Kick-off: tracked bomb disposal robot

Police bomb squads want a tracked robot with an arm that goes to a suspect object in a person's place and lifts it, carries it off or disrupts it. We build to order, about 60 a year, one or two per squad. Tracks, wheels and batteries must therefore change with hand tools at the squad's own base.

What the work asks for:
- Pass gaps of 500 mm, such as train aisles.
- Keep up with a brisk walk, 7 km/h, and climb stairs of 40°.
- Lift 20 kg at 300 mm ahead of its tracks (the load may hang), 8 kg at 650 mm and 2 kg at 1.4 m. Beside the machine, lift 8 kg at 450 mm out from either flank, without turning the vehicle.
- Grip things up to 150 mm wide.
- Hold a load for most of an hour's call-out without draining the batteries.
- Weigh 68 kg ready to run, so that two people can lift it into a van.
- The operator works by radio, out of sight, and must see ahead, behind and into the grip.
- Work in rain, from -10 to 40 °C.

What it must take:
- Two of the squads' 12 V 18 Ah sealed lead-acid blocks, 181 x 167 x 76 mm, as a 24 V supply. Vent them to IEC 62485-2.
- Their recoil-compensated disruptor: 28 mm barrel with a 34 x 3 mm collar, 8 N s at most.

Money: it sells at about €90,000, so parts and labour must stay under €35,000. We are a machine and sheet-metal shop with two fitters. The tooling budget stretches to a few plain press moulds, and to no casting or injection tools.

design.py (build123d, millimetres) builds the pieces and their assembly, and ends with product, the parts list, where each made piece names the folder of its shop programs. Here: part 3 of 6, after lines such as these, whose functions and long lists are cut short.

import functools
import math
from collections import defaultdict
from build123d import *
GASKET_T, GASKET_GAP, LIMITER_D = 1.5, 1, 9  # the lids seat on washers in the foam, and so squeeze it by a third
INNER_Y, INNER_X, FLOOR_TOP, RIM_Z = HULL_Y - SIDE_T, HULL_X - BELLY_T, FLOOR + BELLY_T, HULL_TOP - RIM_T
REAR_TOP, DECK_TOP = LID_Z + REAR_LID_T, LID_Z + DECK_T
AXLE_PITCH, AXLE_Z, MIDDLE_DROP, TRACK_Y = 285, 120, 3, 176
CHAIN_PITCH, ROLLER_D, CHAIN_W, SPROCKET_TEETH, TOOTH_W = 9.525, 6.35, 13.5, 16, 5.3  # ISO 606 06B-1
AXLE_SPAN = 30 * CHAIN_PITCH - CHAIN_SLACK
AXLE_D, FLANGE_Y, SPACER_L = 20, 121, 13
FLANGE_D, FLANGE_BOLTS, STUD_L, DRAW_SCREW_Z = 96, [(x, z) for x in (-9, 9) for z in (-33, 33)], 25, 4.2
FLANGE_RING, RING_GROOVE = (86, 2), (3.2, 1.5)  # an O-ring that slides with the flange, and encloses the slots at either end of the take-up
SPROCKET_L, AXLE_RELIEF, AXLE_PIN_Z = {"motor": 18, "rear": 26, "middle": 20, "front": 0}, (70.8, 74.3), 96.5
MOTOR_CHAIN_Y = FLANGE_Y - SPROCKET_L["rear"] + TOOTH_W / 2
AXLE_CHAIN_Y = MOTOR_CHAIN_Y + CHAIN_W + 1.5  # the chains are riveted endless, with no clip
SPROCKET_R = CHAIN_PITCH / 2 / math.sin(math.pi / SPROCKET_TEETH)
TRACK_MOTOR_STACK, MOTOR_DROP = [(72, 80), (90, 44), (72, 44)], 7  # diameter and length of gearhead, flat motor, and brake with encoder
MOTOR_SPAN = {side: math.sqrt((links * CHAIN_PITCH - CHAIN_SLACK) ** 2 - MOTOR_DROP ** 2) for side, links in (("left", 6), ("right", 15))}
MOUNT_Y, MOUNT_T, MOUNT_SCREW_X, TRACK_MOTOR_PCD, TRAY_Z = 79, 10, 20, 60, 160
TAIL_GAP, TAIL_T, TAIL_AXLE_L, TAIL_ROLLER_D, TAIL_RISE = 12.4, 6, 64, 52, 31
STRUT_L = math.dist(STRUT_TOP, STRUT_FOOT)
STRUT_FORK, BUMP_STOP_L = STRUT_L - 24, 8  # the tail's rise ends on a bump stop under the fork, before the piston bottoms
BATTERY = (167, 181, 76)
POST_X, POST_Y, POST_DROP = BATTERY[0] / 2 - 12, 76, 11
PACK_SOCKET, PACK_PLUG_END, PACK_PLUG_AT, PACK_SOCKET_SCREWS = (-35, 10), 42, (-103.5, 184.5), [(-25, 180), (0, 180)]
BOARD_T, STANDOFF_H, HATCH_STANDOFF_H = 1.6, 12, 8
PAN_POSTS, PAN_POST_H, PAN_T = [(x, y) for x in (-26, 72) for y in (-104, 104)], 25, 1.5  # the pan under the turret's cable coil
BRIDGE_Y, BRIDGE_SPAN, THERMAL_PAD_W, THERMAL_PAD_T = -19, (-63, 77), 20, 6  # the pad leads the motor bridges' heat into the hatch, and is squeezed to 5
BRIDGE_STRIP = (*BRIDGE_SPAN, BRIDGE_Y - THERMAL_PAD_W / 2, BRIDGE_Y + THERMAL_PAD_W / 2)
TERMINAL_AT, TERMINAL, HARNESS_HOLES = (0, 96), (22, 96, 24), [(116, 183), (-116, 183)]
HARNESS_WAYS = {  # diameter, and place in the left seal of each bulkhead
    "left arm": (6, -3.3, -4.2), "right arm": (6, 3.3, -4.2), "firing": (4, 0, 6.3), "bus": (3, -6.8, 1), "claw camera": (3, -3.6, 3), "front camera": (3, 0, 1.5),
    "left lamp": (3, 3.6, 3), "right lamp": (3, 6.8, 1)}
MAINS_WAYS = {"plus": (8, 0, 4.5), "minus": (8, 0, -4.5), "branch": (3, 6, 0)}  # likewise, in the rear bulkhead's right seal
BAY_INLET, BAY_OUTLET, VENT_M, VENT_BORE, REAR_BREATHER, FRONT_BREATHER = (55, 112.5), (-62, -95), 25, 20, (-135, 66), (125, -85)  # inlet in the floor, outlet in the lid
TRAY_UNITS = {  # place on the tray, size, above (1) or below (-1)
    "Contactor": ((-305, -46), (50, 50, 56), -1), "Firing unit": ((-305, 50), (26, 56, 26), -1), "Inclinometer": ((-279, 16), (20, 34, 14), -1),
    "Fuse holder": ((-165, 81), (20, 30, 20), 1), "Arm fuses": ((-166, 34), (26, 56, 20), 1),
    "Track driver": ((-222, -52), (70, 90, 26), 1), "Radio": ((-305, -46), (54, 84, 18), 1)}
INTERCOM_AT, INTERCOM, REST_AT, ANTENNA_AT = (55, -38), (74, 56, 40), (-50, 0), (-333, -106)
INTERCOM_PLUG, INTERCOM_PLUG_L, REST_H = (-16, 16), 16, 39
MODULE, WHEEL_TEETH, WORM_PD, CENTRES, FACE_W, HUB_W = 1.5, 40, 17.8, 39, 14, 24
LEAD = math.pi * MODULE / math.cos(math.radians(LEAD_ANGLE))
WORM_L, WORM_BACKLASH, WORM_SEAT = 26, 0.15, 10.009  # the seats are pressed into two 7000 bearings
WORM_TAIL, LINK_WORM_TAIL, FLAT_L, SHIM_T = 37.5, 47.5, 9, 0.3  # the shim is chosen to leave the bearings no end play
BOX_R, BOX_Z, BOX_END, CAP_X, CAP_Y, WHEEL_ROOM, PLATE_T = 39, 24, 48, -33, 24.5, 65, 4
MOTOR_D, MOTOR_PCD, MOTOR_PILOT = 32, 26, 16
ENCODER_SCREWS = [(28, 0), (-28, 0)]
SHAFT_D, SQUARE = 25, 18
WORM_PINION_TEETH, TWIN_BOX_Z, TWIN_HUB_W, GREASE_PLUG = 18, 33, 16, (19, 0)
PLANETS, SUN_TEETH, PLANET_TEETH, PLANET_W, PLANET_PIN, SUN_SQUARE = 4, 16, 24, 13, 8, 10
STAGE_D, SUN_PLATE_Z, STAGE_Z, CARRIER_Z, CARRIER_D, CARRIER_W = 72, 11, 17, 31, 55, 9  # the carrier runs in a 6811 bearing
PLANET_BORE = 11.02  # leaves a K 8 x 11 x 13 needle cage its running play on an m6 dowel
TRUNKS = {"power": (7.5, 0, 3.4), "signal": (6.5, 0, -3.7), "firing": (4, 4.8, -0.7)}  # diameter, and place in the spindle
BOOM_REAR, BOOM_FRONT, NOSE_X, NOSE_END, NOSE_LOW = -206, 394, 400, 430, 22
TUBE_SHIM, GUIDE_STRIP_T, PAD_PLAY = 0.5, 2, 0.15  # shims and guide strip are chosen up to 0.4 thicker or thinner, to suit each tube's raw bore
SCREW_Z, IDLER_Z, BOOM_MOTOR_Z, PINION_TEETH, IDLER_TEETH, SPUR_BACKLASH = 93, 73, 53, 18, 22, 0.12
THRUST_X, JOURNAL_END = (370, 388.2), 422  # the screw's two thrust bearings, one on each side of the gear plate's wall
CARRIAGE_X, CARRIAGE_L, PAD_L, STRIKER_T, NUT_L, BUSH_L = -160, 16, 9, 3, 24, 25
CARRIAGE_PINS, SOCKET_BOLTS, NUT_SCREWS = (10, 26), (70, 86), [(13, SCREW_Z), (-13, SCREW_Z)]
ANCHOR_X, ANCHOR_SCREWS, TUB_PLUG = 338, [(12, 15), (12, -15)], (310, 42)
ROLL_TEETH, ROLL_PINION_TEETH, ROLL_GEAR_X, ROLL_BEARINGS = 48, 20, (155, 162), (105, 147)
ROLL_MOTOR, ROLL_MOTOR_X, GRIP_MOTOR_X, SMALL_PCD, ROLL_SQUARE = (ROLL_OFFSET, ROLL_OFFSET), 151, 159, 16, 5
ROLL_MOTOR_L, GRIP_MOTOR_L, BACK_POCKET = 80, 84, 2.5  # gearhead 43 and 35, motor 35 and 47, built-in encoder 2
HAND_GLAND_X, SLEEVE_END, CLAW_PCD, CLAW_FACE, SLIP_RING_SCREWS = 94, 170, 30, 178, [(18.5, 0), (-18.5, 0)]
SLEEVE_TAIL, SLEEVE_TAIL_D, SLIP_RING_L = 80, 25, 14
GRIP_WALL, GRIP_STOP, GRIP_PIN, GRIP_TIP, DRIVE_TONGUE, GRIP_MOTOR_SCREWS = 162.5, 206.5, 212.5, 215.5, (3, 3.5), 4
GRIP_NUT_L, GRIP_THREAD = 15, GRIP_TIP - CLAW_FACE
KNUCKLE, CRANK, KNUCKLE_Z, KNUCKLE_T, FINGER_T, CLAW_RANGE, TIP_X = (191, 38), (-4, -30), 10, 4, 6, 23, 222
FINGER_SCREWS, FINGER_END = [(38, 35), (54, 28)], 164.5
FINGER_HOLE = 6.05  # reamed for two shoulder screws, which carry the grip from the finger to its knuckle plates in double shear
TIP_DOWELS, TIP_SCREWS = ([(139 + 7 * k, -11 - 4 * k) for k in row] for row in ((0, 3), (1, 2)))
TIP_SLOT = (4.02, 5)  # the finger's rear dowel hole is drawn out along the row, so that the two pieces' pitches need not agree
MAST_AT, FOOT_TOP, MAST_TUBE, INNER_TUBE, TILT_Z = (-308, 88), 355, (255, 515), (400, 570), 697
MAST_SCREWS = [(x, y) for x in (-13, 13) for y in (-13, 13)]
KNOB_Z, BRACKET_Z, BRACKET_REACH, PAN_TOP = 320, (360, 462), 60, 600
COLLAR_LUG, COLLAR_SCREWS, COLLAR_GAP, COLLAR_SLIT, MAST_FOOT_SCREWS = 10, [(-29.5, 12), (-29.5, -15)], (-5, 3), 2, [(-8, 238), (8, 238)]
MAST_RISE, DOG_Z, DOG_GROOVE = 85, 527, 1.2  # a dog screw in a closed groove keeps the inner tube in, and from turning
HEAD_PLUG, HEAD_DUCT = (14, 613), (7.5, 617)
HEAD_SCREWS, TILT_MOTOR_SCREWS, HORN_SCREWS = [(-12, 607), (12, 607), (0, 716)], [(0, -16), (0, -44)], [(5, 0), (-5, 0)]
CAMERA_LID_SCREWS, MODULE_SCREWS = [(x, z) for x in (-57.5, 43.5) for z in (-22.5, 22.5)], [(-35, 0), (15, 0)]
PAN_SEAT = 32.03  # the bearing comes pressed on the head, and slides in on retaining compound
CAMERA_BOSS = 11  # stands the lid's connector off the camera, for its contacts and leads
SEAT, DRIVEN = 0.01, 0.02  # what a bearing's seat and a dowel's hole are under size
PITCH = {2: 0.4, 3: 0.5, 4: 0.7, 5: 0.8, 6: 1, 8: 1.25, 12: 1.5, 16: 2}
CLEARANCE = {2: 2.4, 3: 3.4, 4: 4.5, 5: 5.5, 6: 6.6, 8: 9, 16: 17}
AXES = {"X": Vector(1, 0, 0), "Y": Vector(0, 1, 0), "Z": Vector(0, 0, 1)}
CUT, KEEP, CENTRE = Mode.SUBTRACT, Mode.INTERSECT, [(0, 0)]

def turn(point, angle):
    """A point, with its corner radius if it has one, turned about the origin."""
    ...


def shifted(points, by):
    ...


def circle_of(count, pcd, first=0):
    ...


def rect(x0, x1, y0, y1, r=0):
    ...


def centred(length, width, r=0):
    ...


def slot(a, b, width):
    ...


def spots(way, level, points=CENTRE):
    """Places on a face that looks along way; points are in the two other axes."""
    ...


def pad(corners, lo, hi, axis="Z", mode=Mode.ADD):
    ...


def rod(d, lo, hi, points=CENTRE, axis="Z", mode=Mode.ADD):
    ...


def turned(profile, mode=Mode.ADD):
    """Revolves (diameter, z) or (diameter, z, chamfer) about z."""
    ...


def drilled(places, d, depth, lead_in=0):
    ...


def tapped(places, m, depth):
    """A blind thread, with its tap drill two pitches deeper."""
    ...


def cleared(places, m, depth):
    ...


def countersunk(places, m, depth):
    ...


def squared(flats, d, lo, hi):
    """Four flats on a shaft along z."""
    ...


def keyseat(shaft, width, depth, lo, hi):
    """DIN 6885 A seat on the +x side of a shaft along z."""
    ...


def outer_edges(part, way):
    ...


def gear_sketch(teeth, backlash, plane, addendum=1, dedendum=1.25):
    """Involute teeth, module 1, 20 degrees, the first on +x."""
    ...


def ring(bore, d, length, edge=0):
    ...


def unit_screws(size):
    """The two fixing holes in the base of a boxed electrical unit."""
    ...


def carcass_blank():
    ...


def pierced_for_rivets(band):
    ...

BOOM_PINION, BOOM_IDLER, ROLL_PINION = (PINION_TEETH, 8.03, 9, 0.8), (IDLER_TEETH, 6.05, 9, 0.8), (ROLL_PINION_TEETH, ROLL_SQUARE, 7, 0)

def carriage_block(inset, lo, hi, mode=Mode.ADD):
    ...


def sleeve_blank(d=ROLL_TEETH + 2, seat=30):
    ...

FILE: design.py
def make_roll_sleeve():
    with BuildPart() as p:
        g0, g1 = ROLL_GEAR_X
        extrude(gear_sketch(ROLL_TEETH, SPUR_BACKLASH, Plane.XY.offset(g0)), amount=g1 - g0, dir=AXES["Z"])
        rod(40, g0, g1, mode=CUT)
        add(sleeve_blank(42))
        tapped(spots("+Z", SLEEVE_END, circle_of(4, CLAW_PCD, 45)), 4, 7.5)
        countersunk(spots("+Z", GRIP_WALL, circle_of(GRIP_MOTOR_SCREWS, SMALL_PCD)), 2, GRIP_WALL - GRIP_MOTOR_X)
    return p.part


# ---------------------------------------------------------------- claw; fingers about their knuckle, shut
def make_claw_base():
    with BuildPart() as p:
        x, y = KNUCKLE
        lug = [(SLEEVE_END - 1, y + 8), (x + 8, y + 8, 8), (x + 8, 17.2, 3), (CLAW_FACE, 17.2)]
        pad(lug + [(c[0], -c[1], *c[2:]) for c in lug[::-1]], 0.2 - KNUCKLE_Z, KNUCKLE_Z - 0.2)
        pad(centred(2 * y + 16, 42, 11), SLEEVE_END - 1, CLAW_FACE, "X")
        drilled(spots("-X", SLEEVE_END - 1), 38.06, 1)
        drilled(spots("-X", SLEEVE_END), 19.3, 4)  # needle thrust bearing
        drilled(spots("+X", CLAW_FACE), 6.1, 9)
        countersunk(spots("+X", CLAW_FACE, circle_of(4, CLAW_PCD, 45)), 4, 9)
        rod(6.05, -KNUCKLE_Z, KNUCKLE_Z, [(x, y), (x, -y)], mode=CUT)
    return p.part


GRIP_HEAD = GRIP_WALL + 0.2


def grip_screw_blank():
    with BuildPart() as p:
        turned([(0, GRIP_HEAD), (17, GRIP_HEAD, 0.5), (17, SLEEVE_END, 0.5), (6, SLEEVE_END), (6, GRIP_TIP, 0.6), (0, GRIP_TIP)])
    return p.part


def make_grip_screw():  # M6, driven by the motor's tongue
    with BuildPart() as p:
        width, depth = DRIVE_TONGUE
        add(grip_screw_blank())
        pad(centred(width + 0.1, 20), GRIP_HEAD, GRIP_HEAD + depth, mode=CUT)
        rod(2, -3, 3, [(0, GRIP_PIN)], "Y", CUT)
    return p.part


def stop_collar_blank(bore):
    with BuildPart() as p:
        turned([(bore, GRIP_STOP), (12, GRIP_STOP, 0.5), (12, GRIP_TIP, 0.5), (bore, GRIP_TIP)])
    return p.part


def make_stop_collar():  # screwed and pinned to the grip screw's end, it ends the opening stroke with the nut on full thread
    with BuildPart() as p:
        add(stop_collar_blank(6))  # M6
        rod(2, -6, 6, [(0, GRIP_PIN)], "Y", CUT)
    return p.part


def make_grip_nut():
    with BuildPart() as p:
        pad(centred(GRIP_NUT_L, 34, 1), 0.2 - KNUCKLE_Z, KNUCKLE_Z - 0.2)
        for s in (1, -1):
            pad(slot((0, s * 7.5), (0, s * 25), 5.1), -KNUCKLE_Z, KNUCKLE_Z, mode=CUT)
        rod(6, -8, 8, axis="X", mode=CUT)  # M6
    return p.part


def make_knuckle_plate():
    with BuildPart() as p:
        pad([(-10, -36, 5), (3, -36, 5), (10, -4, 30), (30, 18, 15), (59, 19, 6), (63, 35, 6), (38, 46, 8), (-10, 12, 30)], 0, KNUCKLE_T)
        for ends in (((6, 9), (12, 15)), ((19, 22), (26, 28))):
            pad(slot(*ends, 6), 0, KNUCKLE_T, mode=CUT)
        drilled(spots("+Z", KNUCKLE_T), 6 - DRIVEN, KNUCKLE_T)
        drilled(spots("+Z", KNUCKLE_T, [CRANK]), 5 - DRIVEN, KNUCKLE_T)
        drilled(spots("+Z", KNUCKLE_T, FINGER_SCREWS), FINGER_HOLE, KNUCKLE_T)
    return p.part


def finger_blank():
    with BuildPart() as p:
        pad([(30, 25, 5), (90, 8, 100), (FINGER_END, -35.5, 1), (FINGER_END, -17, 1), (100, 23, 150), (30, 47, 7)], -FINGER_T / 2, FINGER_T / 2)
        face = functools.partial(spots, "+Z", FINGER_T / 2)
        drilled(face(FINGER_SCREWS), FINGER_HOLE, FINGER_T)
        cleared(face(TIP_SCREWS), 3, FINGER_T)
        drilled(face(TIP_DOWELS[1:]), 4 - DRIVEN, FINGER_T)
        drilled(face([(68, 24), (80, 20), (92, 15.5), (103, 10), (114, 4), (124, -2)]), 6, FINGER_T)
    return p.part


def tip_slot():
    """Its two centres, and its width."""
    (rear, front), (width, length) = (Vector(*at) for at in TIP_DOWELS), TIP_SLOT
    half = (front - rear).normalized() * (length - width) / 2
    return tuple(rear - half)[:2], tuple(rear + half)[:2], width


def make_finger():
    with BuildPart() as p:
        add(finger_blank())
        pad(slot(*tip_slot()), -FINGER_T / 2, FINGER_T / 2, mode=CUT)
    return p.part


def make_finger_spacer():
    return ring(6.2, 12, KNUCKLE_Z - FINGER_T / 2, 0.3)


def make_finger_tip():
    with BuildPart() as p:
        grip = -KNUCKLE[1]
        pad([(130, -15, 2), (165, grip, 4), (TIP_X, grip, 1), (TIP_X, grip + 11, 3), (172, -21, 40), (139, 1, 2)], -9, 9)
        rod(6, -9, 9, [(169 + 6 * k, grip - 2) for k in range(9)], mode=CUT)  # serrations
        for z in (-4, 4):  # flutes in the nose
            pad(rect(TIP_X - 1.5, TIP_X, grip, 0), z - 1.7, z + 1.7, mode=CUT)
        pad(rect(120, FINGER_END + 0.5, -48, 12), -FINGER_T / 2 - 0.05, FINGER_T / 2 + 0.05, mode=CUT)
        cleared(spots("+Z", 9, TIP_SCREWS), 3, 9)
        drilled(spots("-Z", -9, TIP_SCREWS), 3, 9)
        rod(4 - DRIVEN, -9, 9, TIP_DOWELS, mode=CUT)  # two dowels in double shear carry the grip, and the screws only close the cheeks
    return p.part


# ---------------------------------------------------------------- mast
def make_mast_foot():
    with BuildPart() as p:
        pad(centred(42, 42, 5), REAR_TOP, FOOT_TOP)
        chamfer(outer_edges(p, "+Z"), 1)
        drilled(spots("+Z", FOOT_TOP), 30.2, FOOT_TOP - MAST_TUBE[0], 1)
        rod(12.5, REAR_TOP, MAST_TUBE[0], mode=CUT)  # lead of the pan motor
        drilled(spots("-X", -21, [(0, KNOB_Z)]), 6, 10)
        for ends in (((0, 250), (0, 296)), ((0, 334), (0, 342))):
            pad(slot(*ends, 13), -21, -19, "X", CUT)
        tapped(spots("-Y", -21, MAST_FOOT_SCREWS), 4, 8)  # for accessories
        tapped(spots("-Z", REAR_TOP, MAST_SCREWS), 5, 11)
    return p.part


def make_mast_tube():
    return ring(26, 30, MAST_TUBE[1] - MAST_TUBE[0])


def make_inner_tube():
    with BuildPart() as p:
        dog = DOG_Z - INNER_TUBE[0]
        add(ring(21, 25, INNER_TUBE[1] - INNER_TUBE[0]))
        pad(slot((0, dog - MAST_RISE), (0, dog), 4.2), 12.5 - DOG_GROOVE, 12.5, "X", CUT)
    return p.part


def collar_blank():
    with BuildPart() as p:
        half = [(19, 19, 19), (-12, 19, 14), (-19, COLLAR_LUG, 6.5), (-37, COLLAR_LUG, 1)]
        pad(half + [(c[0], -c[1], c[2]) for c in half[::-1]], -25, 20)
        pad(rect(-50, -16, *COLLAR_GAP), -19, 19, "Y", CUT)
        drilled(spots("-Z", -25), 30.2, 25, 0.5)
        drilled(spots("+Z", 20), 25.2, 20, 0.5)
        cleared(spots("+Y", COLLAR_LUG, COLLAR_SCREWS), 6, COLLAR_LUG)
        drilled(spots("-Y", -COLLAR_LUG, COLLAR_SCREWS), 6, COLLAR_LUG)
        drilled(spots("+X", 19, [(0, DOG_Z - MAST_TUBE[1])]), 4, 8)
    return p.part


def make_mast_collar():  # a slit clamp with one lug for each tube
    with BuildPart() as p:
        add(collar_blank())
        pad(rect(-50, 0, -COLLAR_SLIT / 2, COLLAR_SLIT / 2), -25, 20, mode=CUT)
    return p.part


def make_mast_bracket():
    with BuildPart() as p:
        pad([(-22, -22, 16), (16, -22, 16), (30, -10, 12), (BRACKET_REACH + 11, -10, 9), (BRACKET_REACH + 11, 10, 9), (30, 10, 12), (16, 22, 16), (-22, 22, 16)], 0, 8)
        drilled(spots("+Z", 8), 30.3, 8)
        drilled(spots("+Z", 8, [(BRACKET_REACH, 0)]), 12.5, 8)
        drilled(spots("-X", -22, [(0, 4)]), 4, 9)
    return p.part


def make_pan_housing():
    with BuildPart() as p:
        web = INNER_TUBE[1]
        turned([(25.1, web - 15, 0.5), (37, web - 15, 2), (37, PAN_TOP, 0.5), (PAN_SEAT, PAN_TOP, 0.3), (PAN_SEAT, PAN_TOP - 7), (28, PAN_TOP - 7), (28, web + 4),
                (8.1, web + 4), (8.1, web), (25.1, web)])  # 6804 bearing above the slip ring
        cleared(spots("+Z", web + 4, circle_of(2, 14)), 2, 4)
        drilled(spots("-X", -18.5, [(0, web - 7)]) + spots("+X", 18.5, [(0, web - 7)]), 4, 8)
        drilled(spots("+X", 18.5, [(0, web + 15)]), 8, 8)  # seal of the mast's lead
    return p.part


HEAD_OUTLINE = [(-19, PAN_TOP + 1), (19, PAN_TOP + 1), (19, TILT_Z + 25, 19), (-19, TILT_Z + 25, 19)]


def make_pan_head():
    with BuildPart() as p:
        pad(HEAD_OUTLINE, 28, 56, "Y")
        pad([(-19, -19, 19), (19, -19, 19), (19, 28), (-19, 28)], PAN_TOP + 1, PAN_TOP + 24)
        rod(23, PAN_TOP, PAN_TOP + 1)
        rod(20, PAN_TOP - 7, PAN_TOP)
        pad(rect(-14, 14, PAN_TOP + 11, TILT_Z + 14, 5.5), 32, 56, "Y", CUT)
        drilled(spots("-Z", PAN_TOP - 7), 4.1, 24)
        rod(5.5, PAN_TOP - 7, HEAD_DUCT[1], [(6, 0)], mode=CUT)  # the leads of camera and tilt motor run inside
        rod(10, -4, 32, [HEAD_DUCT], "Y", CUT)
        tapped(spots("-X", -19, [HEAD_PLUG]), 12, 8)  # M12 x 1.5
        drilled(spots("-X", -19, [HEAD_PLUG]), 8, 26)
        drilled(spots("-X", -19, [(0, PAN_TOP + 9)]), 3, 18)
        drilled(spots("-Y", 28, [(0, TILT_Z)]), 18, 4)
        countersunk(spots("-Y", 28, shifted(TILT_MOTOR_SCREWS, (0, TILT_Z))), 3, 4)
        tapped(spots("+Y", 56, HEAD_SCREWS), 3, 7)
    return p.part


def make_head_cover():
    with BuildPart() as p:
        pad(HEAD_OUTLINE, 0, 2, "Y")
        cleared(spots("+Y", 2, HEAD_SCREWS), 3, 2)
    return p.part


CAMERA_OUTLINE = [(-62, -27, 3), (56, -27), (56, -25), (48, -21, 8.5), (48, 19, 9), (58, 24), (58, 27), (-62, 27, 3)]  # with the lens hood


def make_camera_housing():
    with BuildPart() as p:
        pad(CAMERA_OUTLINE, -25, 27, "Y")
        pad(rect(-58, 44, -23, 23, 11), -25, 23, "Y", CUT)
        drilled(spots("+X", 49, [(0, -2)]), 30, 3)
        drilled(spots("+X", 48, [(0, -2)]), 25, 6)
        countersunk(spots("-Y", 23, HORN_SCREWS) + spots("-Z", -27, MODULE_SCREWS), 3, 4)
        tapped(spots("-Y", -25, CAMERA_LID_SCREWS), 3, 7)
    return p.part


def make_camera_lid():
    with BuildPart() as p:
        pad(CAMERA_OUTLINE, -2, 0, "Y")
        cleared(spots("-Y", -2, CAMERA_LID_SCREWS), 3, 2)
        rod(30, -2 - CAMERA_BOSS, -2, axis="Y")
        rod(25, -CAMERA_BOSS, 0, axis="Y", mode=CUT)
        drilled(spots("-Y", -2 - CAMERA_BOSS), 12.2, 2)  # M12 panel connector on the tilt axis
    return p.part


# ---------------------------------------------------------------- bought parts
PIECES, SHAPES = {}, {}
STEEL, BLACK, RUBBER = "stainless steel", "#1d1f23 paint", "#2b2d30 rubber"


def buy(name, what, shape, **words):
    PIECES[name], SHAPES[name] = {"bought": what, **words}, shape
    return name


def threads(places, m, length, male=False, pitch=None):
    return [{"male": male, "d": m, "pitch": pitch or PITCH[m], "from": list(at.position), "to": list((at * Pos(0, 0, -length)).position)} for at in places]


def hexagon(flats, lo, hi, mode=Mode.ADD):
    pad(circle_of(6, flats / math.cos(math.radians(30))), lo, hi, mode=mode)


def screw_shape(kind, m, length):
    with BuildPart() as p:
        key = {2: 1.5, 3: 2.5, 4: 3, 5: 4, 6: 5, 8: 6, 16: 0}[m]
        if kind == "Cap":
            d, top = {2: 3.8, 3: 5.5, 4: 7, 5: 8.5, 6: 10, 8: 13}[m], m
            head = [(m, 0), (d, 0), (d, top, m / 10)]
        elif kind == "Button":
            d, top, key = {3: 5.7, 4: 7.6, 5: 9.5, 6: 10.5, 8: 14}[m], 0.55 * m, 0.8 * key
            head = [(m, 0), (d, 0), (d, 0.15 * top), (0.85 * d, 0.55 * top), (0.5 * d, top)]
        elif kind == "Countersunk":
            top, key, head = 0, 0.8 * key, [(m, -0.62 * m), (2.24 * m, 0)]
        else:
            top, key, head = 0, m / 2, [(m, 0)]
        turned([(0, -length), (m, -length, min(m / 10, 0.6)), *head, (0, top)])
        if kind == "Hexagon":
            hexagon({6: 10, 16: 24}[m], 0, {6: 4, 16: 10}[m])
        else:
            hexagon(key, top - 0.4 * m, top, CUT)
    return p.part


def screw(kind, m, length):
    standard = {"Cap": 4762, "Button": 7380, "Countersunk": 10642, "Set": 4026, "Hexagon": 4017}[kind]
    return buy(f"{kind} screw M{m}x{length}", f"ISO{standard} M{m}x{length}", lambda: screw_shape(kind, m, length), finish=STEEL)


def nut_shape(m, flats, high, collar=0):
    with BuildPart() as p:
        hexagon(flats, 0, high)
        if collar:
            turned([(0, high), (0.94 * flats, high), (0.8 * flats, collar), (0, collar)])
        rod(m, 0, max(high, collar), mode=CUT)
    return p.part


def lock_nut(m):
    sizes = {5: (8, 4.7, 6.2), 6: (10, 5.2, 7), 8: (13, 6.8, 9.2), 14: (21, 12.8, 17)}[m]
    return buy(f"Lock nut M{m}", f"ISO7040 M{m}", lambda: nut_shape(m, *sizes), finish=STEEL)


def lathed(profile):
    with BuildPart() as p:
        turned(profile)
    return p.part


def dowel(d, length, standard="ISO 8734 C1", material="stainless steel 420"):
    return buy(f"Dowel {d}x{length}", f"hardened dowel pin {standard}, {d} m6 x {length}", lambda: lathed([(0, 0), (d, 0, d / 10), (d, length, d / 10), (0, length)]),
               material=material, finish=STEEL)


def key_shape(width, high, length, form):
    with BuildPart() as p:
        pad(centred(width, length, width / 2 if form == "A" else 0), 0, high, "X")
    return p.part


def feather_key(*size, form="A"):
    text = "x".join(map(str, size))
    return buy(f"Key {text}", f"parallel key DIN 6885 {form} {text}", lambda: key_shape(*size, form), material="steel C45", finish="steel")


def shim(bore, d, thick):
    return buy(f"Shim {bore}x{d}", f"shim ring DIN 988 {bore} x {d} x {thick}, thickness chosen on assembly", lambda: ring(bore + 0.1, d - 0.1, thick),
               material="stainless steel 304", finish=STEEL)


def bearing(number, bore, d, width, what=None, grams=None):
    split, what = round(bore + 0.32 * (d - bore), 2), what or f"BEARING {number}"
    mass = [{"grams": round(grams * share)} if grams else {} for share in (0.65, 0.35)]
    return (buy(f"Bearing {number} outer ring", what, lambda: ring(split + 0.1, d, width, 0.3), finish="steel", **mass[0]),
            buy(f"Bearing {number} inner ring", what, lambda: ring(bore, split, width), finish="steel", **mass[1]))


def seal(bore, d, width, kind="radial shaft seal"):
    return buy(f"Seal {bore}x{d}x{width}", f"{kind} {bore} x {d} x {width} NBR", lambda: lathed(
        [(d, 0), (d, width), (bore + 1.5, width), (bore, width / 2 + 0.3), (bore, width / 2 - 0.3), (bore + 1.5, 0)]), material="rubber NBR", finish=RUBBER)


def grommet(hole, bore, wall):
    return buy(f"Grommet {hole}", f"rubber grommet for a {hole} hole in {wall} mm sheet", lambda: lathed(
        [(bore, -wall - 2), (hole - 0.5, -wall - 2), (1.07 * hole, -wall), (hole, -wall), (hole, 0), (hole + 4, 0), (hole + 4, 2, 1), (bore, 2, 0.5)]),
        material="rubber EPDM", finish=RUBBER)

def harness_seal(ways):
    with BuildPart() as p:
        turned([(0, -6), (21.5, -6), (23.5, -4), (22, -4), (22, 0), (26, 0), (26, 2, 1), (0, 2)])
        for d, *at in ways.values():
            rod(d - 0.4, -6, 2, [at], mode=CUT)
    return p.part


def o_ring(bore, cord):
    with BuildPart() as p:
        Torus((bore + cord) / 2, cord / 2)
    return p.part


def hooded_vent():
    with BuildPart() as p:
        turned([(VENT_BORE, -7), (VENT_M, -7, 0.5), (VENT_M, 0), (31, 0), (31, 2), (23, 2), (23, 14), (VENT_BORE, 14)])
        for window in ((30, 11), (11, 30)):
            pad(centred(*window), 7, 14, mode=CUT)
        turned([(0, 14), (32, 14), (32, 5.5), (35, 5.5), (35, 16, 1), (0, 16)])
    return p.part


def motor_case(d, length, pilot, shaft, holes, m):
    with BuildPart() as p:
        gear, back = round(0.4 * length), round(0.86 * length)
        turned([(shaft + 0.06, 2), (pilot, 2, 0.3), (pilot, 0), (d, 0, 0.5), (d, -gear), (d - 1.5, -gear), (d - 1.5, -gear - 2), (d, -gear - 2),
                (d, -back, 0.5), (d - 2, -back), (d - 2, -length, 1), (0, -length), (0, -14), (shaft + 0.06, -14)])
        drilled(spots("+Z", 0, holes), m, 2 * m + 1)
    return p.part


def motor_shaft(d, length, flat=0, key=0, tongue=None, square=None):
    with BuildPart() as p:
        turned([(0, -13.9), (d, -13.9), (d, length, 0.5), (0, length)])
        if flat:
            pad(rect(3 * d / 8, d, -d, d), length - flat, length, mode=CUT)
        if key:
            keyseat(d, 2, 1.2, key - 3, key + 3)
        if square:
            squared(square[0], d, length - square[1], length)
        for s in (1, -1) if tongue else ():
            pad(rect(s * tongue[0] / 2, s * d, -d, d), length - tongue[1], length, mode=CUT)
    return p.part


def gearmotor(name, what, d, length, grams, shaft, pilot=MOTOR_PILOT, holes=circle_of(4, MOTOR_PCD, 45), m=3, shape=None, case=motor_case, **words):
    return (buy(f"{name} motor", what, lambda: case(d, length, pilot, shaft[0], holes, m), finish="steel", grams=grams,
                threads=threads(spots("+Z", 0, holes), m, 2 * m + 1)),
            buy(f"{name} motor shaft", what, shape or (lambda: motor_shaft(*shaft)), finish="steel", material="steel C45", **words))


SPROCKET_AT = 4
SPROCKET_END = SPROCKET_AT + SPROCKET_L["motor"]


def track_motor_case(*sizes):
    with BuildPart() as p:
        (_, head), (d, motor), _ = TRACK_MOTOR_STACK
        add(motor_case(*sizes))
        turned([(0, -head), (d, -head, 1), (d, -head - motor, 1), (0, -head - motor)])
    return p.part


def track_motor_shaft():
    with BuildPart() as p:
        end = SPROCKET_END - 0.2
        turned([(0, -13.9), (25, -13.9), (25, SPROCKET_AT), (AXLE_D, SPROCKET_AT), (AXLE_D, end, 0.5), (0, end)])
        pad(rect(8, 12.5, -3, 3), SPROCKET_AT + 1, end - 1)
        drilled(spots("+Z", end), 5, 13, 1.3)
    return p.part


def sprocket(length, start, *chains):
    """start is the y of its inner face, chains the y of each row of teeth."""
    with BuildPart() as p:
        gap = [(SPROCKET_R + 1.8, -4.37), (SPROCKET_R - 7.57, 0, 3.2), (SPROCKET_R + 1.8, 4.37)]
        for y in chains:
            pad([turn(c, 360 * k / SPROCKET_TEETH) for k in range(SPROCKET_TEETH) for c in gap], y - start - TOOTH_W / 2, y - start + TOOTH_W / 2)
        rod(34, 0, length - 1)
        rod(26.8, length - 1, length)
        rod(AXLE_D + 0.02, 0, length, mode=CUT)
        pad(rect(0, 12.8, -3, 3), 0, length, mode=CUT)
    return p.part


def roller_chain(span, rise):
    with BuildPart() as p:
        ends, length, slope, tooth = ((0, 0), (span, rise)), math.hypot(span, rise), math.degrees(math.atan2(rise, span)), 360 / SPROCKET_TEETH
        for lo in (2.9, -5.4):
            pad(slot(*ends, 2 * SPROCKET_R + 8), lo, lo + 2.5, "Y")
        pad(slot(*ends, 2 * SPROCKET_R - 8), -6, 6, "Y", CUT)
        links = round(length / CHAIN_PITCH)
        steps = [k + slope / tooth % 1 for k in range(links + SPROCKET_TEETH // 2)]  # along the upper run, and on round the far sprocket
        run = [turn(shifted([turn((0, SPROCKET_R), tooth * min(links - k, 0))], (length * min(k / links, 1), 0))[0], slope) for k in steps]
        pins = run + [(span - x, rise - z) for x, z in run]
        rod(ROLLER_D, -2.9, 2.9, pins, "Y")
        rod(3.3, -CHAIN_W / 2, CHAIN_W / 2, pins, "Y")
    return p.part


def coupling():
    with BuildPart() as p:
        turned([(0, 0), (17, 0, 0.5), (17, 7), (16, 7), (16, 10), (17, 10), (17, 17, 0.5), (0, 17)])
        rod(8, 0, 17, mode=CUT)
        pad(rect(3, 5, -4, 4), 0, 17)
    return p.part


WHEEL_R, WORM_TIP = WHEEL_TEETH * LEAD / 2 / math.pi, WORM_PD / 2 + 1.25 * MODULE


def worm_flank(y, z, side):
    """Where along the worm a flank of its thread passes (y, z), with half the backlash."""
    width = LEAD / 4 + WORM_BACKLASH / 2 - (math.hypot(CENTRES - y, z) - WORM_PD / 2) * math.tan(math.radians(20))
    return LEAD * math.atan2(-z, CENTRES - y) / 2 / math.pi + side * width


def tooth_gap(z):
    """What the thread leaves of a tooth gap at height z, as it rolls through the wheel like a rack."""
    root, flanks = CENTRES - math.sqrt(WORM_TIP ** 2 - z ** 2), []
    for side in (1, -1):
        points = []
        for share in (0, 0.3, 0.65, 1):
            y = root + share * (WHEEL_R + 1.6 * MODULE - root)
            slope = (worm_flank(y + 0.01, z, side) - worm_flank(y - 0.01, z, side)) / 0.02
            touch = (WHEEL_R - y) / slope if share else 0
            points.append(turn((touch, y), math.degrees((touch - worm_flank(y, z, side)) / WHEEL_R)))
        flanks.append(points)
    with BuildSketch(Plane.XY.offset(z)) as sketch:
        with BuildLine():
            for points in flanks:
                Spline(points)
            for end in (0, -1):
                Line(flanks[0][end], flanks[1][end])
        make_face()
    return sketch.sketch


def worm_wheel(hub_d, hub_w):
    """Throated: its teeth wrap a quarter of the way round the worm, and touch it along a line."""
    with BuildPart() as gap:
        loft([tooth_gap(k * (FACE_W + 0.2) / 6) for k in range(-3, 4)])
    with BuildPart() as p:
        bore, d, hub, face = SHAFT_D + 0.03, WHEEL_ROOM - 0.8, hub_w / 2, FACE_W / 2
        turned([(bore, -hub, 0.5), (hub_d, -hub, 0.3), (hub_d, -face), (d, -face), (d, face), (hub_d, face), (hub_d, hub, 0.3), (bore, hub, 0.5)])
        Torus(CENTRES, WORM_PD / 2 - MODULE, mode=CUT)
        with PolarLocations(0, WHEEL_TEETH, 180 / WHEEL_TEETH):
            add(gap.part, mode=CUT)
        pad(rect(0, 15.8, -4, 4), -hub, hub, mode=CUT)  # DIN 6885 keyway
    return p.part


def encoder():
    with BuildPart() as p:
        add(ring(32, 64, 6, 0.3))
        countersunk(spots("+Z", 6, ENCODER_SCREWS), 3, 6)
    return p.part


BATTERY_POSTS = [(s * POST_Y, BATTERY[2] - POST_DROP) for s in (1, -1)]


def battery():
    with BuildPart() as p:
        length, width, high = BATTERY
        pad(centred(length, width, 3), 0, high)
        chamfer(outer_edges(p, "-Z"), 1.5)
        for s in (1, -1):
            pad(rect(-length / 2, 18 - length / 2, s * 62, s * width / 2), high - 22, high, mode=CUT)
        rod(11, -POST_X, 18 - length / 2, BATTERY_POSTS, "X")
        drilled(spots("-X", -POST_X, BATTERY_POSTS), 5, 9)
    return p.part


def battery_strap():
    with BuildPart() as p:
        y, top = BATTERY[1] / 2, 2 * BATTERY[2]
        pad(rect(-y - 1, y + 1, -1, top + 1, 1), -12.5, 12.5, "X")
        pad(rect(-y, y, 0, top), -12.5, 12.5, "X", CUT)
        pad([(-80, top + 1), (80, top + 1), (60, top + 6), (-60, top + 6)], -12.5, 12.5, "X")
        pad([(-76, top + 1), (76, top + 1), (60, top + 5), (-60, top + 5)], -12.5, 12.5, "X", CUT)  # the handle lies flat under the lid
    return p.part


def pack_fuse():
    with BuildPart() as p:
        posts = [(0, s * POST_DROP) for s in (1, -1)]
        pad(slot(*posts, 12), 0, 2)
        pad(centred(12, 10, 1), 2, 7)
        rod(CLEARANCE[5], 0, 2, posts, mode=CUT)
    return p.part


def pack_connector(socket):
    with BuildPart() as p:
        (back, mouth), (y, z) = PACK_SOCKET, PACK_PLUG_AT
        if socket:
            pad(rect(-INNER_Y, y + 8, z - 17, z + 17, 2), back, mouth, "X")
            pad(shifted(centred(12.1, 30.1, 1), PACK_PLUG_AT), mouth - 7, mouth, "X", CUT)
            drilled(spots("-Y", -INNER_Y, PACK_SOCKET_SCREWS), 5, 10)
        else:
            pad(shifted(centred(16, 34, 2), PACK_PLUG_AT), mouth, PACK_PLUG_END, "X")
            pad(shifted(centred(12, 30, 1), PACK_PLUG_AT), mouth - 6.8, mouth, "X")
            pad(rect(y - 6, y + 6, z + 17, z + 26), mouth + 12, mouth + 16, "X")  # finger tab
    return p.part


def harness_clip():
    with BuildPart() as p:
        y, z = HARNESS_HOLES[0]
        pad(rect(y - 11, INNER_Y, z - 11, z + 11, 2), -31, 6, "X")
        rod(17, -31, 6, [(y, z)], "X", CUT)
        drilled(spots("+Y", INNER_Y, PACK_SOCKET_SCREWS), 5, 6)
    return p.part


def guide_strip():
    with BuildPart() as p:
        carriage_block(PAD_PLAY, -PAD_L, 0)
        carriage_block(PAD_PLAY + GUIDE_STRIP_T, -PAD_L, 0, CUT)
    return p.part


def thermal_pad():
    with BuildPart() as p:
        pad(rect(*BRIDGE_STRIP), 0, THERMAL_PAD_T)
    return p.part


def trunk_seal():
    with BuildPart() as p:
        turned([(0, 0), (15.8, 0, 0.5), (15.8, 14, 0.5), (0, 14)])
        for d, *at in TRUNKS.values():
            rod(d - 0.5, 0, 14, [at], mode=CUT)
    return p.part


def boxed_unit(size, grille=False):
    with BuildPart() as p:
        pad(centred(*size[:2], 4), 0, size[2])
        chamfer(outer_edges(p, "+Z"), 1.5)
        drilled(spots("-Z", 0, unit_screws(size)), 4, 9)
        if grille:
            for k in range(-3, 4):
                pad(slot((7 * k, 12 - size[1] / 2), (7 * k, size[1] / 2 - 12), 3), size[2] - 2, size[2], mode=CUT)
    return p.part


def electrical_unit(name, what, size, grams, finish, grille=False):
    buy(name, what, lambda: boxed_unit(size, grille), grams=grams, finish=finish, threads=threads(spots("-Z", 0, unit_screws(size)), 4, 9))


def studded(name, what, m, pitch, stud, body, grams, finish):
    """A round unit with a threaded stud below z = 0."""
    buy(name, what, lambda: lathed([(0, -stud), (m, -stud, 0.5), (m, 0), *body]), grams=grams, finish=finish, threads=threads(spots("+Z", 0), m, stud, True, pitch))


def intercom():
    with BuildPart() as p:
        add(boxed_unit(INTERCOM, True))
        rod(12, -INTERCOM[0] / 2 - INTERCOM_PLUG_L, 0, [INTERCOM_PLUG], "X")
    return p.part


def claw_camera():
    with BuildPart() as p:
        pad(rect(-12, 12, 4, 28, 4), -14, 18, "X")
        rod(18, 18, 24, [(0, 17)], "X")
        rod(11, 22, 24, [(0, 17)], "X", CUT)
        turned([(0, -7), (12, -7, 0.5), (12, 0), (17, 0), (17, 4), (0, 4)])
    return p.part


def drive_camera():
    with BuildPart() as p:
        pad(centred(44, 40, 4), 0, 26)
        turned([(0, 26), (24, 26), (24, 33, 1), (18, 33), (16, 30), (0, 30)])
        rod(12, -14, 0)
    return p.part


REAR_CAMERA_HEAD = Pos(4, 0, 29) * Rot(0, 18, 0)


def rear_camera():
    with BuildPart() as head:
        pad(centred(42, 38, 3), -18, 18, "Y")
        rod(22, 21, 25, axis="X")
        rod(16, 23, 25, axis="X", mode=CUT)
        rod(12, 19, 32, [(-10, 0)])
        rod(9, 0, 20, [(-10, 26)], "Y")  # its angled plug
    with BuildPart() as p:
        add(head.part.moved(REAR_CAMERA_HEAD))
        rod(20, 0, 16)
        rod(12, -16, 0)
    return p.part


def angle_plug(m):
    with BuildPart() as p:
        turned([(0, -7), (m, -7, 0.5), (m, 0), (m + 3, 0), (m + 3, 16, 2), (0, 16)])
        rod(12, 0, 19, [(0, 9)], "X")
    return p.part


def eye_bolt():
    with BuildPart() as p:
        turned([(0, -16), (8, -16, 0.6), (8, 0), (18, 0), (16, 6), (0, 6)])
        with Locations((0, 0, 19)):
            Torus(13, 3.5, rotation=(0, 90, 0))
    return p.part


def star_knob():
    with BuildPart() as p:
        pad([c for k in range(4) for c in (turn((17, -4, 3), 90 * k), turn((17, 4, 3), 90 * k), turn((5, 5, 5), 90 * k))], 7, 15)
        rod(13, 0, 7)
        turned([(0, -20), (6, -20, 0.6), (6, 0), (0, 0)])
    return p.part


def wing_screw():
    with BuildPart() as p:
        pad([(-5, 0), (5, 0), (16, 14, 3), (6, 15, 2), (0, 8, 2), (-6, 15, 2), (-16, 14, 3)], -1.5, 1.5, "Y")
        turned([(0, -35), (6, -35, 0.6), (6, 0), (12, 0), (9, 8), (0, 8)])
    return p.part


def finger_screw():
    with BuildPart() as p:
        turned([(0, -39.5), (5, -39.5, 0.5), (5, -30), (5.97, -30), (5.97, 0), (10, 0), (10, 4.5, 0.6), (0, 4.5)])
        hexagon(3, 2, 4.5, CUT)
    return p.part


def strut_cylinder():
    with BuildPart() as p:
        turned([(0, 4), (8, 4), (8, 32), (15, 32, 2), (15, 118, 1), (6.1, 118), (6.1, 110), (12, 110), (12, 55), (0, 55)])
        rod(14, -6, 6, axis="Y")
        rod(6.1, -6, 6, axis="Y", mode=CUT)
    return p.part


def strut_rod():
    with BuildPart() as p:
        turned([(0, 102), (11.9, 102), (11.9, 110), (6, 110), (6, STRUT_L - 22), (0, STRUT_L - 22)])
        pad([(-6, STRUT_FORK), (6, STRUT_FORK), (6, STRUT_L + 7, 6), (-6, STRUT_L + 7, 6)], -10, 10, "Y")
        pad(rect(-7, 7, STRUT_L - 19, STRUT_L + 8), -TAIL_GAP / 2, TAIL_GAP / 2, "Y", CUT)
        rod(6.1, -10, 10, [(0, STRUT_L)], "Y", CUT)
    return p.part


def block_unit(corners, lo, hi, places, m, depth):
    with BuildPart() as p:
        pad(corners, lo, hi)
        drilled(places, m, depth)
    return p.part


def tapped_block(name, what, corners, lo, hi, places, m, depth, grams, finish="black plastic"):
    buy(name, what, lambda: block_unit(corners, lo, hi, places, m, depth), grams=grams, finish=finish, threads=threads(places, m, depth))


LEAD_NUT_HOLES = [at for way, face in (("-X", 0), ("+X", NUT_L)) for at in spots(way, face, shifted(NUT_SCREWS, (0, -SCREW_Z)))]


def lead_nut():
    with BuildPart() as p:
        pad(centred(36, 19, 2), 0, NUT_L, "X")
        rod(12.1, 0, NUT_L, axis="X", mode=CUT)
        drilled(LEAD_NUT_HOLES, 4, 10)
    return p.part


def lead_screw():
    with BuildPart() as p:
        turned([(0, BOOM_REAR + 4), (8, BOOM_REAR + 4, 0.5), (8, BOOM_REAR + 9), (10, BOOM_REAR + 9), (12, BOOM_REAR + 11), (12, THRUST_X[0], 0.3),
                (8, THRUST_X[0]), (8, JOURNAL_END, 0.5), (0, JOURNAL_END)])
        keyseat(8, 2, 1.2, NOSE_X + 2.5, NOSE_X + 8.5)
    return p.part


def carrier_anchor():
    with BuildPart() as p:
        pad(rect(0, 24, -20, 20, 3), 0, 3)
        pad([(0, 3), (24, 3), (24, 21, 8), (0, 21)], -9, 9, "Y")
        cleared(spots("+Z", 3, ANCHOR_SCREWS), 3, 3)
    return p.part


def slip_ring_case():
    with BuildPart() as p:
        add(ring(32.1, 43, SLIP_RING_L, 0.5))
        drilled(spots("-Z", 0, SLIP_RING_SCREWS), 3, 6)
    return p.part


def circlip():
    with BuildPart() as p:
        add(ring(28.6, 33.6, 1.5))
        pad(rect(10, 20, -2, 2), 0, 1.5, mode=CUT)
    return p.part


def tilt_motor():
    with BuildPart() as p:
        pad(rect(-12, 12, -50, 12, 5), 0, 20, "Y")
        rod(18, -60, -50, [(0, 10)])
        drilled(spots("-Y", 0), 16.1, 8)
        drilled(spots("-Y", 0, TILT_MOTOR_SCREWS), 3, 7)
    return p.part


def tilt_horn():
    with BuildPart() as p:
        rod(16, -5, 7.9, axis="Y")
        drilled(spots("-Y", -5, HORN_SCREWS), 3, 7)
    return p.part


def zoom_camera():
    with BuildPart() as p:
        pad(rect(-46, 30, -18.5, 21.5, 2), -23, 19)
        rod(34, 30, 39, [(0, -2)], "X")
        drilled(spots("-Z", -23, MODULE_SCREWS), 3, 7)
    return p.part


B688, B6004, B6005 = bearing(688, 8, 16, 5, grams=4), bearing(6004, 20, 42, 12, grams=69), bearing(6005, 25, 47, 12, grams=80)
B6804, B6805 = bearing(6804, 20, 32, 7, grams=18), bearing(6805, 25, 37, 7, grams=22)  # all with rubber seals
B6806 = bearing(6806, 30, 42, 7, "ball bearing 6806-2RS 30 x 42 x 7", 26)
B6811 = bearing(6811, CARRIER_D, STAGE_D, CARRIER_W, "ball bearing 6811-2RS 55 x 72 x 9", 83)
B7000 = bearing(7000, 10, 26, 8, "angular contact ball bearing 7000 10 x 26 x 8", 20)
RB5013 = bearing("RB5013", 50, 80, 13, "crossed roller bearing RB5013 50 x 80 x 13", 270)
TRACK_MOTOR = gearmotor("Track", "flat brushless motor 24 V 400 W 3200 rpm on a two-stage planetary head 16:1, with spring brake and encoder", TRACK_MOTOR_STACK[0][0],
                        sum(length for _, length in TRACK_MOTOR_STACK), 2850, (25,), 40, circle_of(4, TRACK_MOTOR_PCD, 45), 6,
                        track_motor_shaft, track_motor_case, threads=threads(spots("+Z", SPROCKET_END - 0.2), 5, 13))
WORM_MOTOR_L, BRAKED = {"turret": 85, "shoulder": 112, "elbow": 108, "wrist": 85}, " with spring brake and multi-turn encoder"
WORM_MOTORS = {joint: gearmotor(joint.capitalize(), f"planetary geared DC motor 24 V {watts} W 4800 rpm {ratio}:1{extras}", MOTOR_D, WORM_MOTOR_L[joint], grams, (8, 13.5, FLAT_L))
               for joint, watts, ratio, grams, extras in (("turret", 40, 48, 380, ""), ("shoulder", 70, 14, 520, BRAKED), ("elbow", 60, 12, 480, BRAKED), ("wrist", 40, 36, 380, ""))}
BOOM_MOTOR = gearmotor("Boom", "planetary geared DC motor 24 V 30 W 8:1 with encoder", MOTOR_D, 76, 300, (8, 17, 0, 11.5))
ROLL_GEARMOTOR = gearmotor("Roll", "planetary geared DC motor 24 V 15 W 330:1 with built-in encoder, hardened high-torque head 3.7 N m, 7 N m intermittent", 22, ROLL_MOTOR_L, 165,
                           (6, 11, 0, 0, None, (ROLL_SQUARE, ROLL_PINION[2])), 8, circle_of(2, SMALL_PCD))
GRIP_GEARMOTOR = gearmotor("Grip", "planetary geared DC motor 24 V 20 W 100:1 with built-in encoder", 22, GRIP_MOTOR_L, 175,
                           (6, 7, 0, 0, DRIVE_TONGUE), 8, circle_of(GRIP_MOTOR_SCREWS, SMALL_PCD), 2)
PAN_MOTOR = gearmotor("Pan", "planetary geared DC motor 12 V 3 W 850:1 with encoder", 19, 50, 60, (4, 44, 12), 8, circle_of(2, 14), 2)
TILT = "worm geared DC motor 12 V 3 W 1300:1 with position sensor"
TILT_MOTOR = (buy("Tilt motor", TILT, tilt_motor, grams=70, finish="steel", threads=threads(spots("-Y", 0, TILT_MOTOR_SCREWS), 3, 7)),
              buy("Tilt motor flange", TILT, tilt_horn, grams=10, finish="steel", threads=threads(spots("-Y", -5, HORN_SCREWS), 3, 7)))
ENCODER, WRIST_ENCODER = ((buy(name, what, encoder, grams=30, finish="black plastic"),
                           buy(f"{name} hub", what, functools.partial(ring, SHAFT_D + 0.04, d, length, 0.3), material="aluminium 6061-T6", finish="aluminium"))
                          for name, what, d, length in (("Encoder", "absolute ring encoder 5 V, 25 bore, long hub", 31, 12), ("Wrist encoder", "absolute ring encoder 5 V, 25 bore, IP67", 28.6, 8)))
NEEDLES = "needle thrust bearing AXK 0619 with two AS washers, 6 x 19 x 4"
THRUST_BEARING = (buy("Thrust bearing washer", NEEDLES, lambda: lathed([(6.2, 3), (19, 3), (19, 4), (6.2, 4)]), grams=2, finish="steel"),
                  buy("Thrust bearing cage", NEEDLES, lambda: ring(6.05, 19, 3), grams=3, finish="steel"))
LEAD_SCREW = (buy("Lead screw nut", "lead screw Tr12x3 with bronze nut", lead_nut, grams=110, finish="bronze", threads=threads(LEAD_NUT_HOLES, 4, 10)),
              buy("Lead screw", "lead screw Tr12x3 with bronze nut", lead_screw, grams=420, finish="steel", threads=threads(spots("+Z", JOURNAL_END), 8, 12.5, True)))
BALLS, BRUSHES = "thrust ball bearing F8-16M, 8 x 16 x 5, 4.9 kN static", "slip ring drum with brush ring, 25 bore, 6 ways 2 A"
SCREW_THRUST = (buy("Bearing F8 housing washer", BALLS, lambda: ring(8.2, 16, 1.5), grams=2, finish="steel"),
                buy("Bearing F8 shaft washer", BALLS, lambda: lathed(rect(8.02, 15.8, 1.5, 5)), grams=2, finish="steel"))
ROLL_SLIP_RING = (buy("Roll slip ring", BRUSHES, slip_ring_case, grams=14, finish="black plastic", threads=threads(spots("-Z", 0, SLIP_RING_SCREWS), 3, 6)),
                  buy("Roll slip ring rotor", BRUSHES, lambda: lathed(
                      [(29, 1), (32, 1), (32, SLIP_RING_L), (SLEEVE_TAIL_D + 0.05, SLIP_RING_L), (SLEEVE_TAIL_D + 0.05, 6.5), (29, 6.5)]), grams=12, finish="brass"))
PAN_SLIP_RING = (buy("Pan slip ring", "through-bore slip ring, 8 ways 2 A", lambda: ring(18.1, 27.95, 13), grams=14, finish="black plastic"),
                 buy("Pan slip ring rotor", "through-bore slip ring, 8 ways 2 A", lambda: ring(4.04, 18, 13), grams=6, finish="brass"))
GAS_SPRING = "gas spring 6/15, stroke 45, 150 N, with a polyurethane bump stop 15 x 8, 95 Shore A, on its rod"
GAS_STRUT = (buy("Gas strut", GAS_SPRING, strut_cylinder, grams=70, finish=BLACK),
             buy("Gas strut rod", GAS_SPRING, strut_rod, grams=45, finish="chrome"),
             buy("Bump stop", GAS_SPRING, lambda: lathed(rect(5.8, 15, STRUT_FORK - BUMP_STOP_L, STRUT_FORK)), material="TPU", finish=RUBBER))  # grips the 6 rod
PACK_CONNECTOR = "keyed two-pole battery connector 120 A for 16 mm2, with wall bracket"
PACK_PLUG = (buy("Battery socket", PACK_CONNECTOR, lambda: pack_connector(True), grams=60, finish="red plastic", threads=threads(spots("-Y", -INNER_Y, PACK_SOCKET_SCREWS), 5, 10)),
             buy("Battery plug", PACK_CONNECTOR, lambda: pack_connector(False), grams=40, finish="red plastic"))
for wheel_name, hub_size in (("Worm wheel", (38, HUB_W)), ("Link worm wheel", (28.6, TWIN_HUB_W))):
    buy(wheel_name, f"throated worm wheel, centrifugally cast CuSn12Ni, module {MODULE}, {WHEEL_TEETH} teeth, hub {hub_size[1]} wide, bore 25 with keyway",
        functools.partial(worm_wheel, *hub_size), material="phosphor bronze", finish="bronze")
buy("Needle cage", "needle roller cage K 8 x 11 x 13", lambda: ring(PLANET_PIN + 0.04, PLANET_BORE - 0.02, PLANET_W), grams=3, finish="steel")
buy("Track carcass", "endless woven aramid belt carcass 53 x 1.2, rubber-dipped, 400 N/mm", lambda: pierced_for_rivets(carcass_blank()), grams=135, material="fabric", finish=RUBBER)
buy("Guide strip", "filled PTFE guide strip 9 x 2, thickness chosen on assembly", guide_strip, material="PTFE", finish="white plastic")
buy("Sprocket", "sprocket 06B-1, 16 teeth, 18 long, bore 20 with keyway", lambda: sprocket(SPROCKET_L["motor"], MOUNT_Y + SPROCKET_AT, MOTOR_CHAIN_Y),
    material="steel C45", finish="steel")
buy("Rear sprocket", "sprocket for two single chains 06B-1, 16 teeth, bore 20 with keyway",
    lambda: sprocket(SPROCKET_L["rear"], FLANGE_Y - SPROCKET_L["rear"], MOTOR_CHAIN_Y, AXLE_CHAIN_Y), material="steel C45", finish="steel")
buy("Middle sprocket", "sprocket 06B-1, 16 teeth, 20 long, bore 20 with keyway", lambda: sprocket(SPROCKET_L["middle"], FLANGE_Y - SPROCKET_L["middle"], AXLE_CHAIN_Y),
    material="steel C45", finish="steel")
buy("Axle chain", "roller chain 06B-1, 76 links", lambda: roller_chain(AXLE_SPAN, MIDDLE_DROP), grams=295, finish="blackened steel")
buy("Left motor chain", "roller chain 06B-1, 28 links", lambda: roller_chain(MOTOR_SPAN["left"], -MOTOR_DROP), grams=110, finish="blackened steel")
buy("Right motor chain", "roller chain 06B-1, 46 links", lambda: roller_chain(MOTOR_SPAN["right"], -MOTOR_DROP), grams=180, finish="blackened steel")
buy("Coupling", "Oldham coupling 17 x 17, steel hubs with 8 mm D bores, bronze disc, 5 N m, 0.5 offset", coupling, material="steel C45", finish="steel")
buy("End washer", "countersunk shaft end washer 26 x 2 for M5", lambda: lathed([(7.2, 0), (26, 0), (26, 2, 0.5), (11.2, 2)]), material="stainless steel 304", finish=STEEL)
buy("Gasket washer", "small washer DIN 433, 5.3 x 9 x 1", lambda: ring(5.3, LIMITER_D, GASKET_GAP), material="stainless steel 304", finish=STEEL)
buy("Washer M5", "large washer ISO 7093, 5.3 x 15 x 1.2", lambda: ring(5.3, 15, 1.2), material="stainless steel 304", finish=STEEL)
buy("Washer M6", "large washer ISO 7093, 6.4 x 18 x 1.6", lambda: ring(6.4, 18, 1.6), material="stainless steel 304", finish=STEEL)
buy("Plain washer M6", "ISO7089 M6", lambda: ring(6.4, 12, 1.6), finish=STEEL)
buy("Plain washer M8", "ISO7089 M8", lambda: ring(8.4, 16, 1.6), finish=STEEL)
buy("Sealing washer", "bonded sealing washer for M5, 5.7 x 10 x 1, stainless with NBR lip", lambda: ring(5.1, 10, 1), material="stainless steel 304", finish=STEEL)
buy("Flange stud", f"ROD M6x{STUD_L}", lambda: lathed([(0, -STUD_L), (6, -STUD_L, 0.6), (6, 0), (0, 0)]), finish=STEEL)
buy("Flange O-ring", "ORING {}x{}".format(*FLANGE_RING), lambda: o_ring(*FLANGE_RING), material="rubber NBR", finish=RUBBER)
buy("Spacer ring", "bearing spacer ring 8 x 10 x 1", lambda: ring(8.05, 10, 1), material="stainless steel 304", finish=STEEL)
buy("Collar pin", "spring pin ISO 8752 2 x 12, stainless", lambda: ring(1.2, 2.04, 12, 0.15), material="stainless steel 304", finish=STEEL)
buy("Spring pin", "spring pin ISO 8752 3 x 20, stainless", lambda: ring(1.8, 3.04, 20, 0.2), material="stainless steel 304", finish=STEEL)
buy("Washer M14", "heavy washer DIN 7349, 15 x 36 x 6", lambda: ring(15, 36, 6), material="stainless steel 304", finish=STEEL)
buy("Thin nut M12", "ISO4035 M12x1.5", lambda: nut_shape(12, 18, 6), finish=STEEL)
buy("Clinch nut", "CLINCH M3", lambda: lathed([(3, -0.9), (4.2, -0.9), (4.2, 0), (6.3, 0), (6.3, 1.5), (3, 1.5)]), finish=STEEL)
buy("Blind standoff", f"blind self-clinching standoff M3 x {HATCH_STANDOFF_H}", lambda: lathed([(0, 0), (4.2, 0), (4.2, HATCH_STANDOFF_H), (3, HATCH_STANDOFF_H), (3, 3), (0, 3)]),
    material="stainless steel 304", finish=STEEL, threads=threads(spots("+Z", HATCH_STANDOFF_H), 3, 5))
buy("Pan post", f"male-female spacer M4 x {PAN_POST_H}", lambda: lathed([(0, -5.5), (4, -5.5, 0.4), (4, 0), (8, 0), (8, PAN_POST_H), (4, PAN_POST_H), (4, 16), (0, 16)]),
    material="stainless steel 304", finish=STEEL, threads=threads(spots("+Z", 0), 4, 5.5, True) + threads(spots("+Z", PAN_POST_H), 4, 9))
buy("Shaft nut", "shaft lock nut KM5 M25 x 1.5", lambda: lathed([(25, 0), (32, 0), (38, 2), (38, 7, 0.5), (25, 7)]), grams=25, finish="steel",
    threads=threads(spots("+Z", 7), 25, 7, pitch=1.5))
buy("Circlip", "circlip DIN 471 30 x 1.5", circlip, grams=3, material="spring steel", finish="blackened steel", flexible=True)
buy("Eye bolt", "eye bolt M8 x 16, stainless", eye_bolt, grams=45, finish=STEEL, threads=threads(spots("+Z", 0), 8, 16, True))
buy("Star knob", "star knob with stainless stud M6 x 20", star_knob, grams=14, finish="black plastic", threads=threads(spots("+Z", 0), 6, 20, True))
buy("Wing screw", "wing screw DIN 316 M6 x 35, stainless", wing_screw, grams=15, finish=STEEL, threads=threads(spots("+Z", 0), 6, 35, True))
buy("Shoulder screw", "shoulder screw ISO 7379 8 x 16 M6, stainless", lambda: lathed([(0, -10), (6, -10, 0.6), (6, 0), (8, 0), (8, 16), (13, 16), (13, 21, 0.6), (0, 21)]),
    grams=13, finish=STEEL, threads=threads(spots("+Z", 0), 6, 10, True))
buy("Finger screw", "shoulder screw ISO 7379 6 f9 x 30 M5, stainless", finger_screw, grams=10, finish=STEEL, threads=threads(spots("+Z", -30), 5, 9.5, True))
buy("Thermal pad", f"soft insulating thermal gap pad 3 W/mK, {BRIDGE_SPAN[1] - BRIDGE_SPAN[0]} x {THERMAL_PAD_W} x {THERMAL_PAD_T}, adhesive on one side", thermal_pad,
    grams=45, material="silicone", finish="grey rubber")
buy("Rest pad", "FOOT 24x4", lambda: lathed([(0, -4), (24, -4, 1), (24, 0), (0, 0)]), finish=RUBBER)
buy("Cable seal", "slit sealing insert for three cables in a 15 bore", trunk_seal, material="rubber EPDM", finish=RUBBER)
for seal_name, seal_ways in (("Harness seal", HARNESS_WAYS), ("Battery lead seal", MAINS_WAYS)):
    buy(seal_name, f"slit sealing grommet for {len(seal_ways)} cables, for a 22 hole in 4 mm sheet", functools.partial(harness_seal, seal_ways), material="rubber EPDM", finish=RUBBER)
buy("Bay vent", f"hooded vent M{VENT_M} x 1.5, free area 3 cm2", hooded_vent, grams=8, finish="black plastic", threads=threads(spots("+Z", 0), VENT_M, 7, True, 1.5))
buy("Vent nut", f"brass panel nut M{VENT_M} x 1.5", lambda: nut_shape(VENT_M, 30, 3), material="brass C360", finish="nickel", threads=threads(spots("+Z", 3), VENT_M, 3, pitch=1.5))
buy("Lead seal", "sealing bush for a 5 cable in an 8 hole", lambda: ring(4.6, 8.6, 5, 0.5), material="rubber EPDM", finish=RUBBER)
buy("Battery", "sealed lead-acid battery 12 V 18 Ah", battery, grams=5400, finish="dark grey plastic", threads=threads(spots("-X", -POST_X, BATTERY_POSTS), 5, 9))
buy("Battery strap", "battery carrying strap, 25 mm webbing with handle", battery_strap, grams=30, material="fabric", finish="black fabric")
buy("Main fuse", "bolt-down fuse 125 A 32 V", pack_fuse, grams=12, finish="copper")
buy("Harness clip", "harness guide clip, 17 bore, with two M5 inserts", harness_clip, grams=14, finish="black plastic", threads=threads(spots("+Y", INNER_Y, PACK_SOCKET_SCREWS), 5, 6))
studded("Battery terminal", "M5 bolt-on terminal for 16 mm2 in an insulating boot", 5, 0.8, 8, [(16, 0), (16, 11, 2), (0, 11)], 15, "black plastic")
electrical_unit("Track driver", "dual brushless motor driver 24 V 2 x 50 A with brake outputs", TRAY_UNITS["Track driver"][1], 260, "aluminium", True)
electrical_unit("Radio", "data and video radio 12 V 6 W", TRAY_UNITS["Radio"][1], 130, "aluminium")
electrical_unit("Contactor", "contactor 24 V 150 A", TRAY_UNITS["Contactor"][1], 330, "black plastic")
electrical_unit("Fuse holder", "fuse holder with a 15 A blade fuse", TRAY_UNITS["Fuse holder"][1], 20, "red plastic")
electrical_unit("Firing unit", "isolated two-channel disruptor firing unit 24 V, CAN, outputs shorted until armed", TRAY_UNITS["Firing unit"][1], 70, "black plastic")
electrical_unit("Inclinometer", "two-axis inclinometer 12 V 0.3 W, CAN", TRAY_UNITS["Inclinometer"][1], 20, "black plastic")
electrical_unit("Arm fuses", "two-way fuse block with 20 A blade fuses and return bar", TRAY_UNITS["Arm fuses"][1], 40, "black plastic")
electrical_unit("Terminal box", "harness terminal block with keyed sockets", TERMINAL, 70, "dark grey plastic")
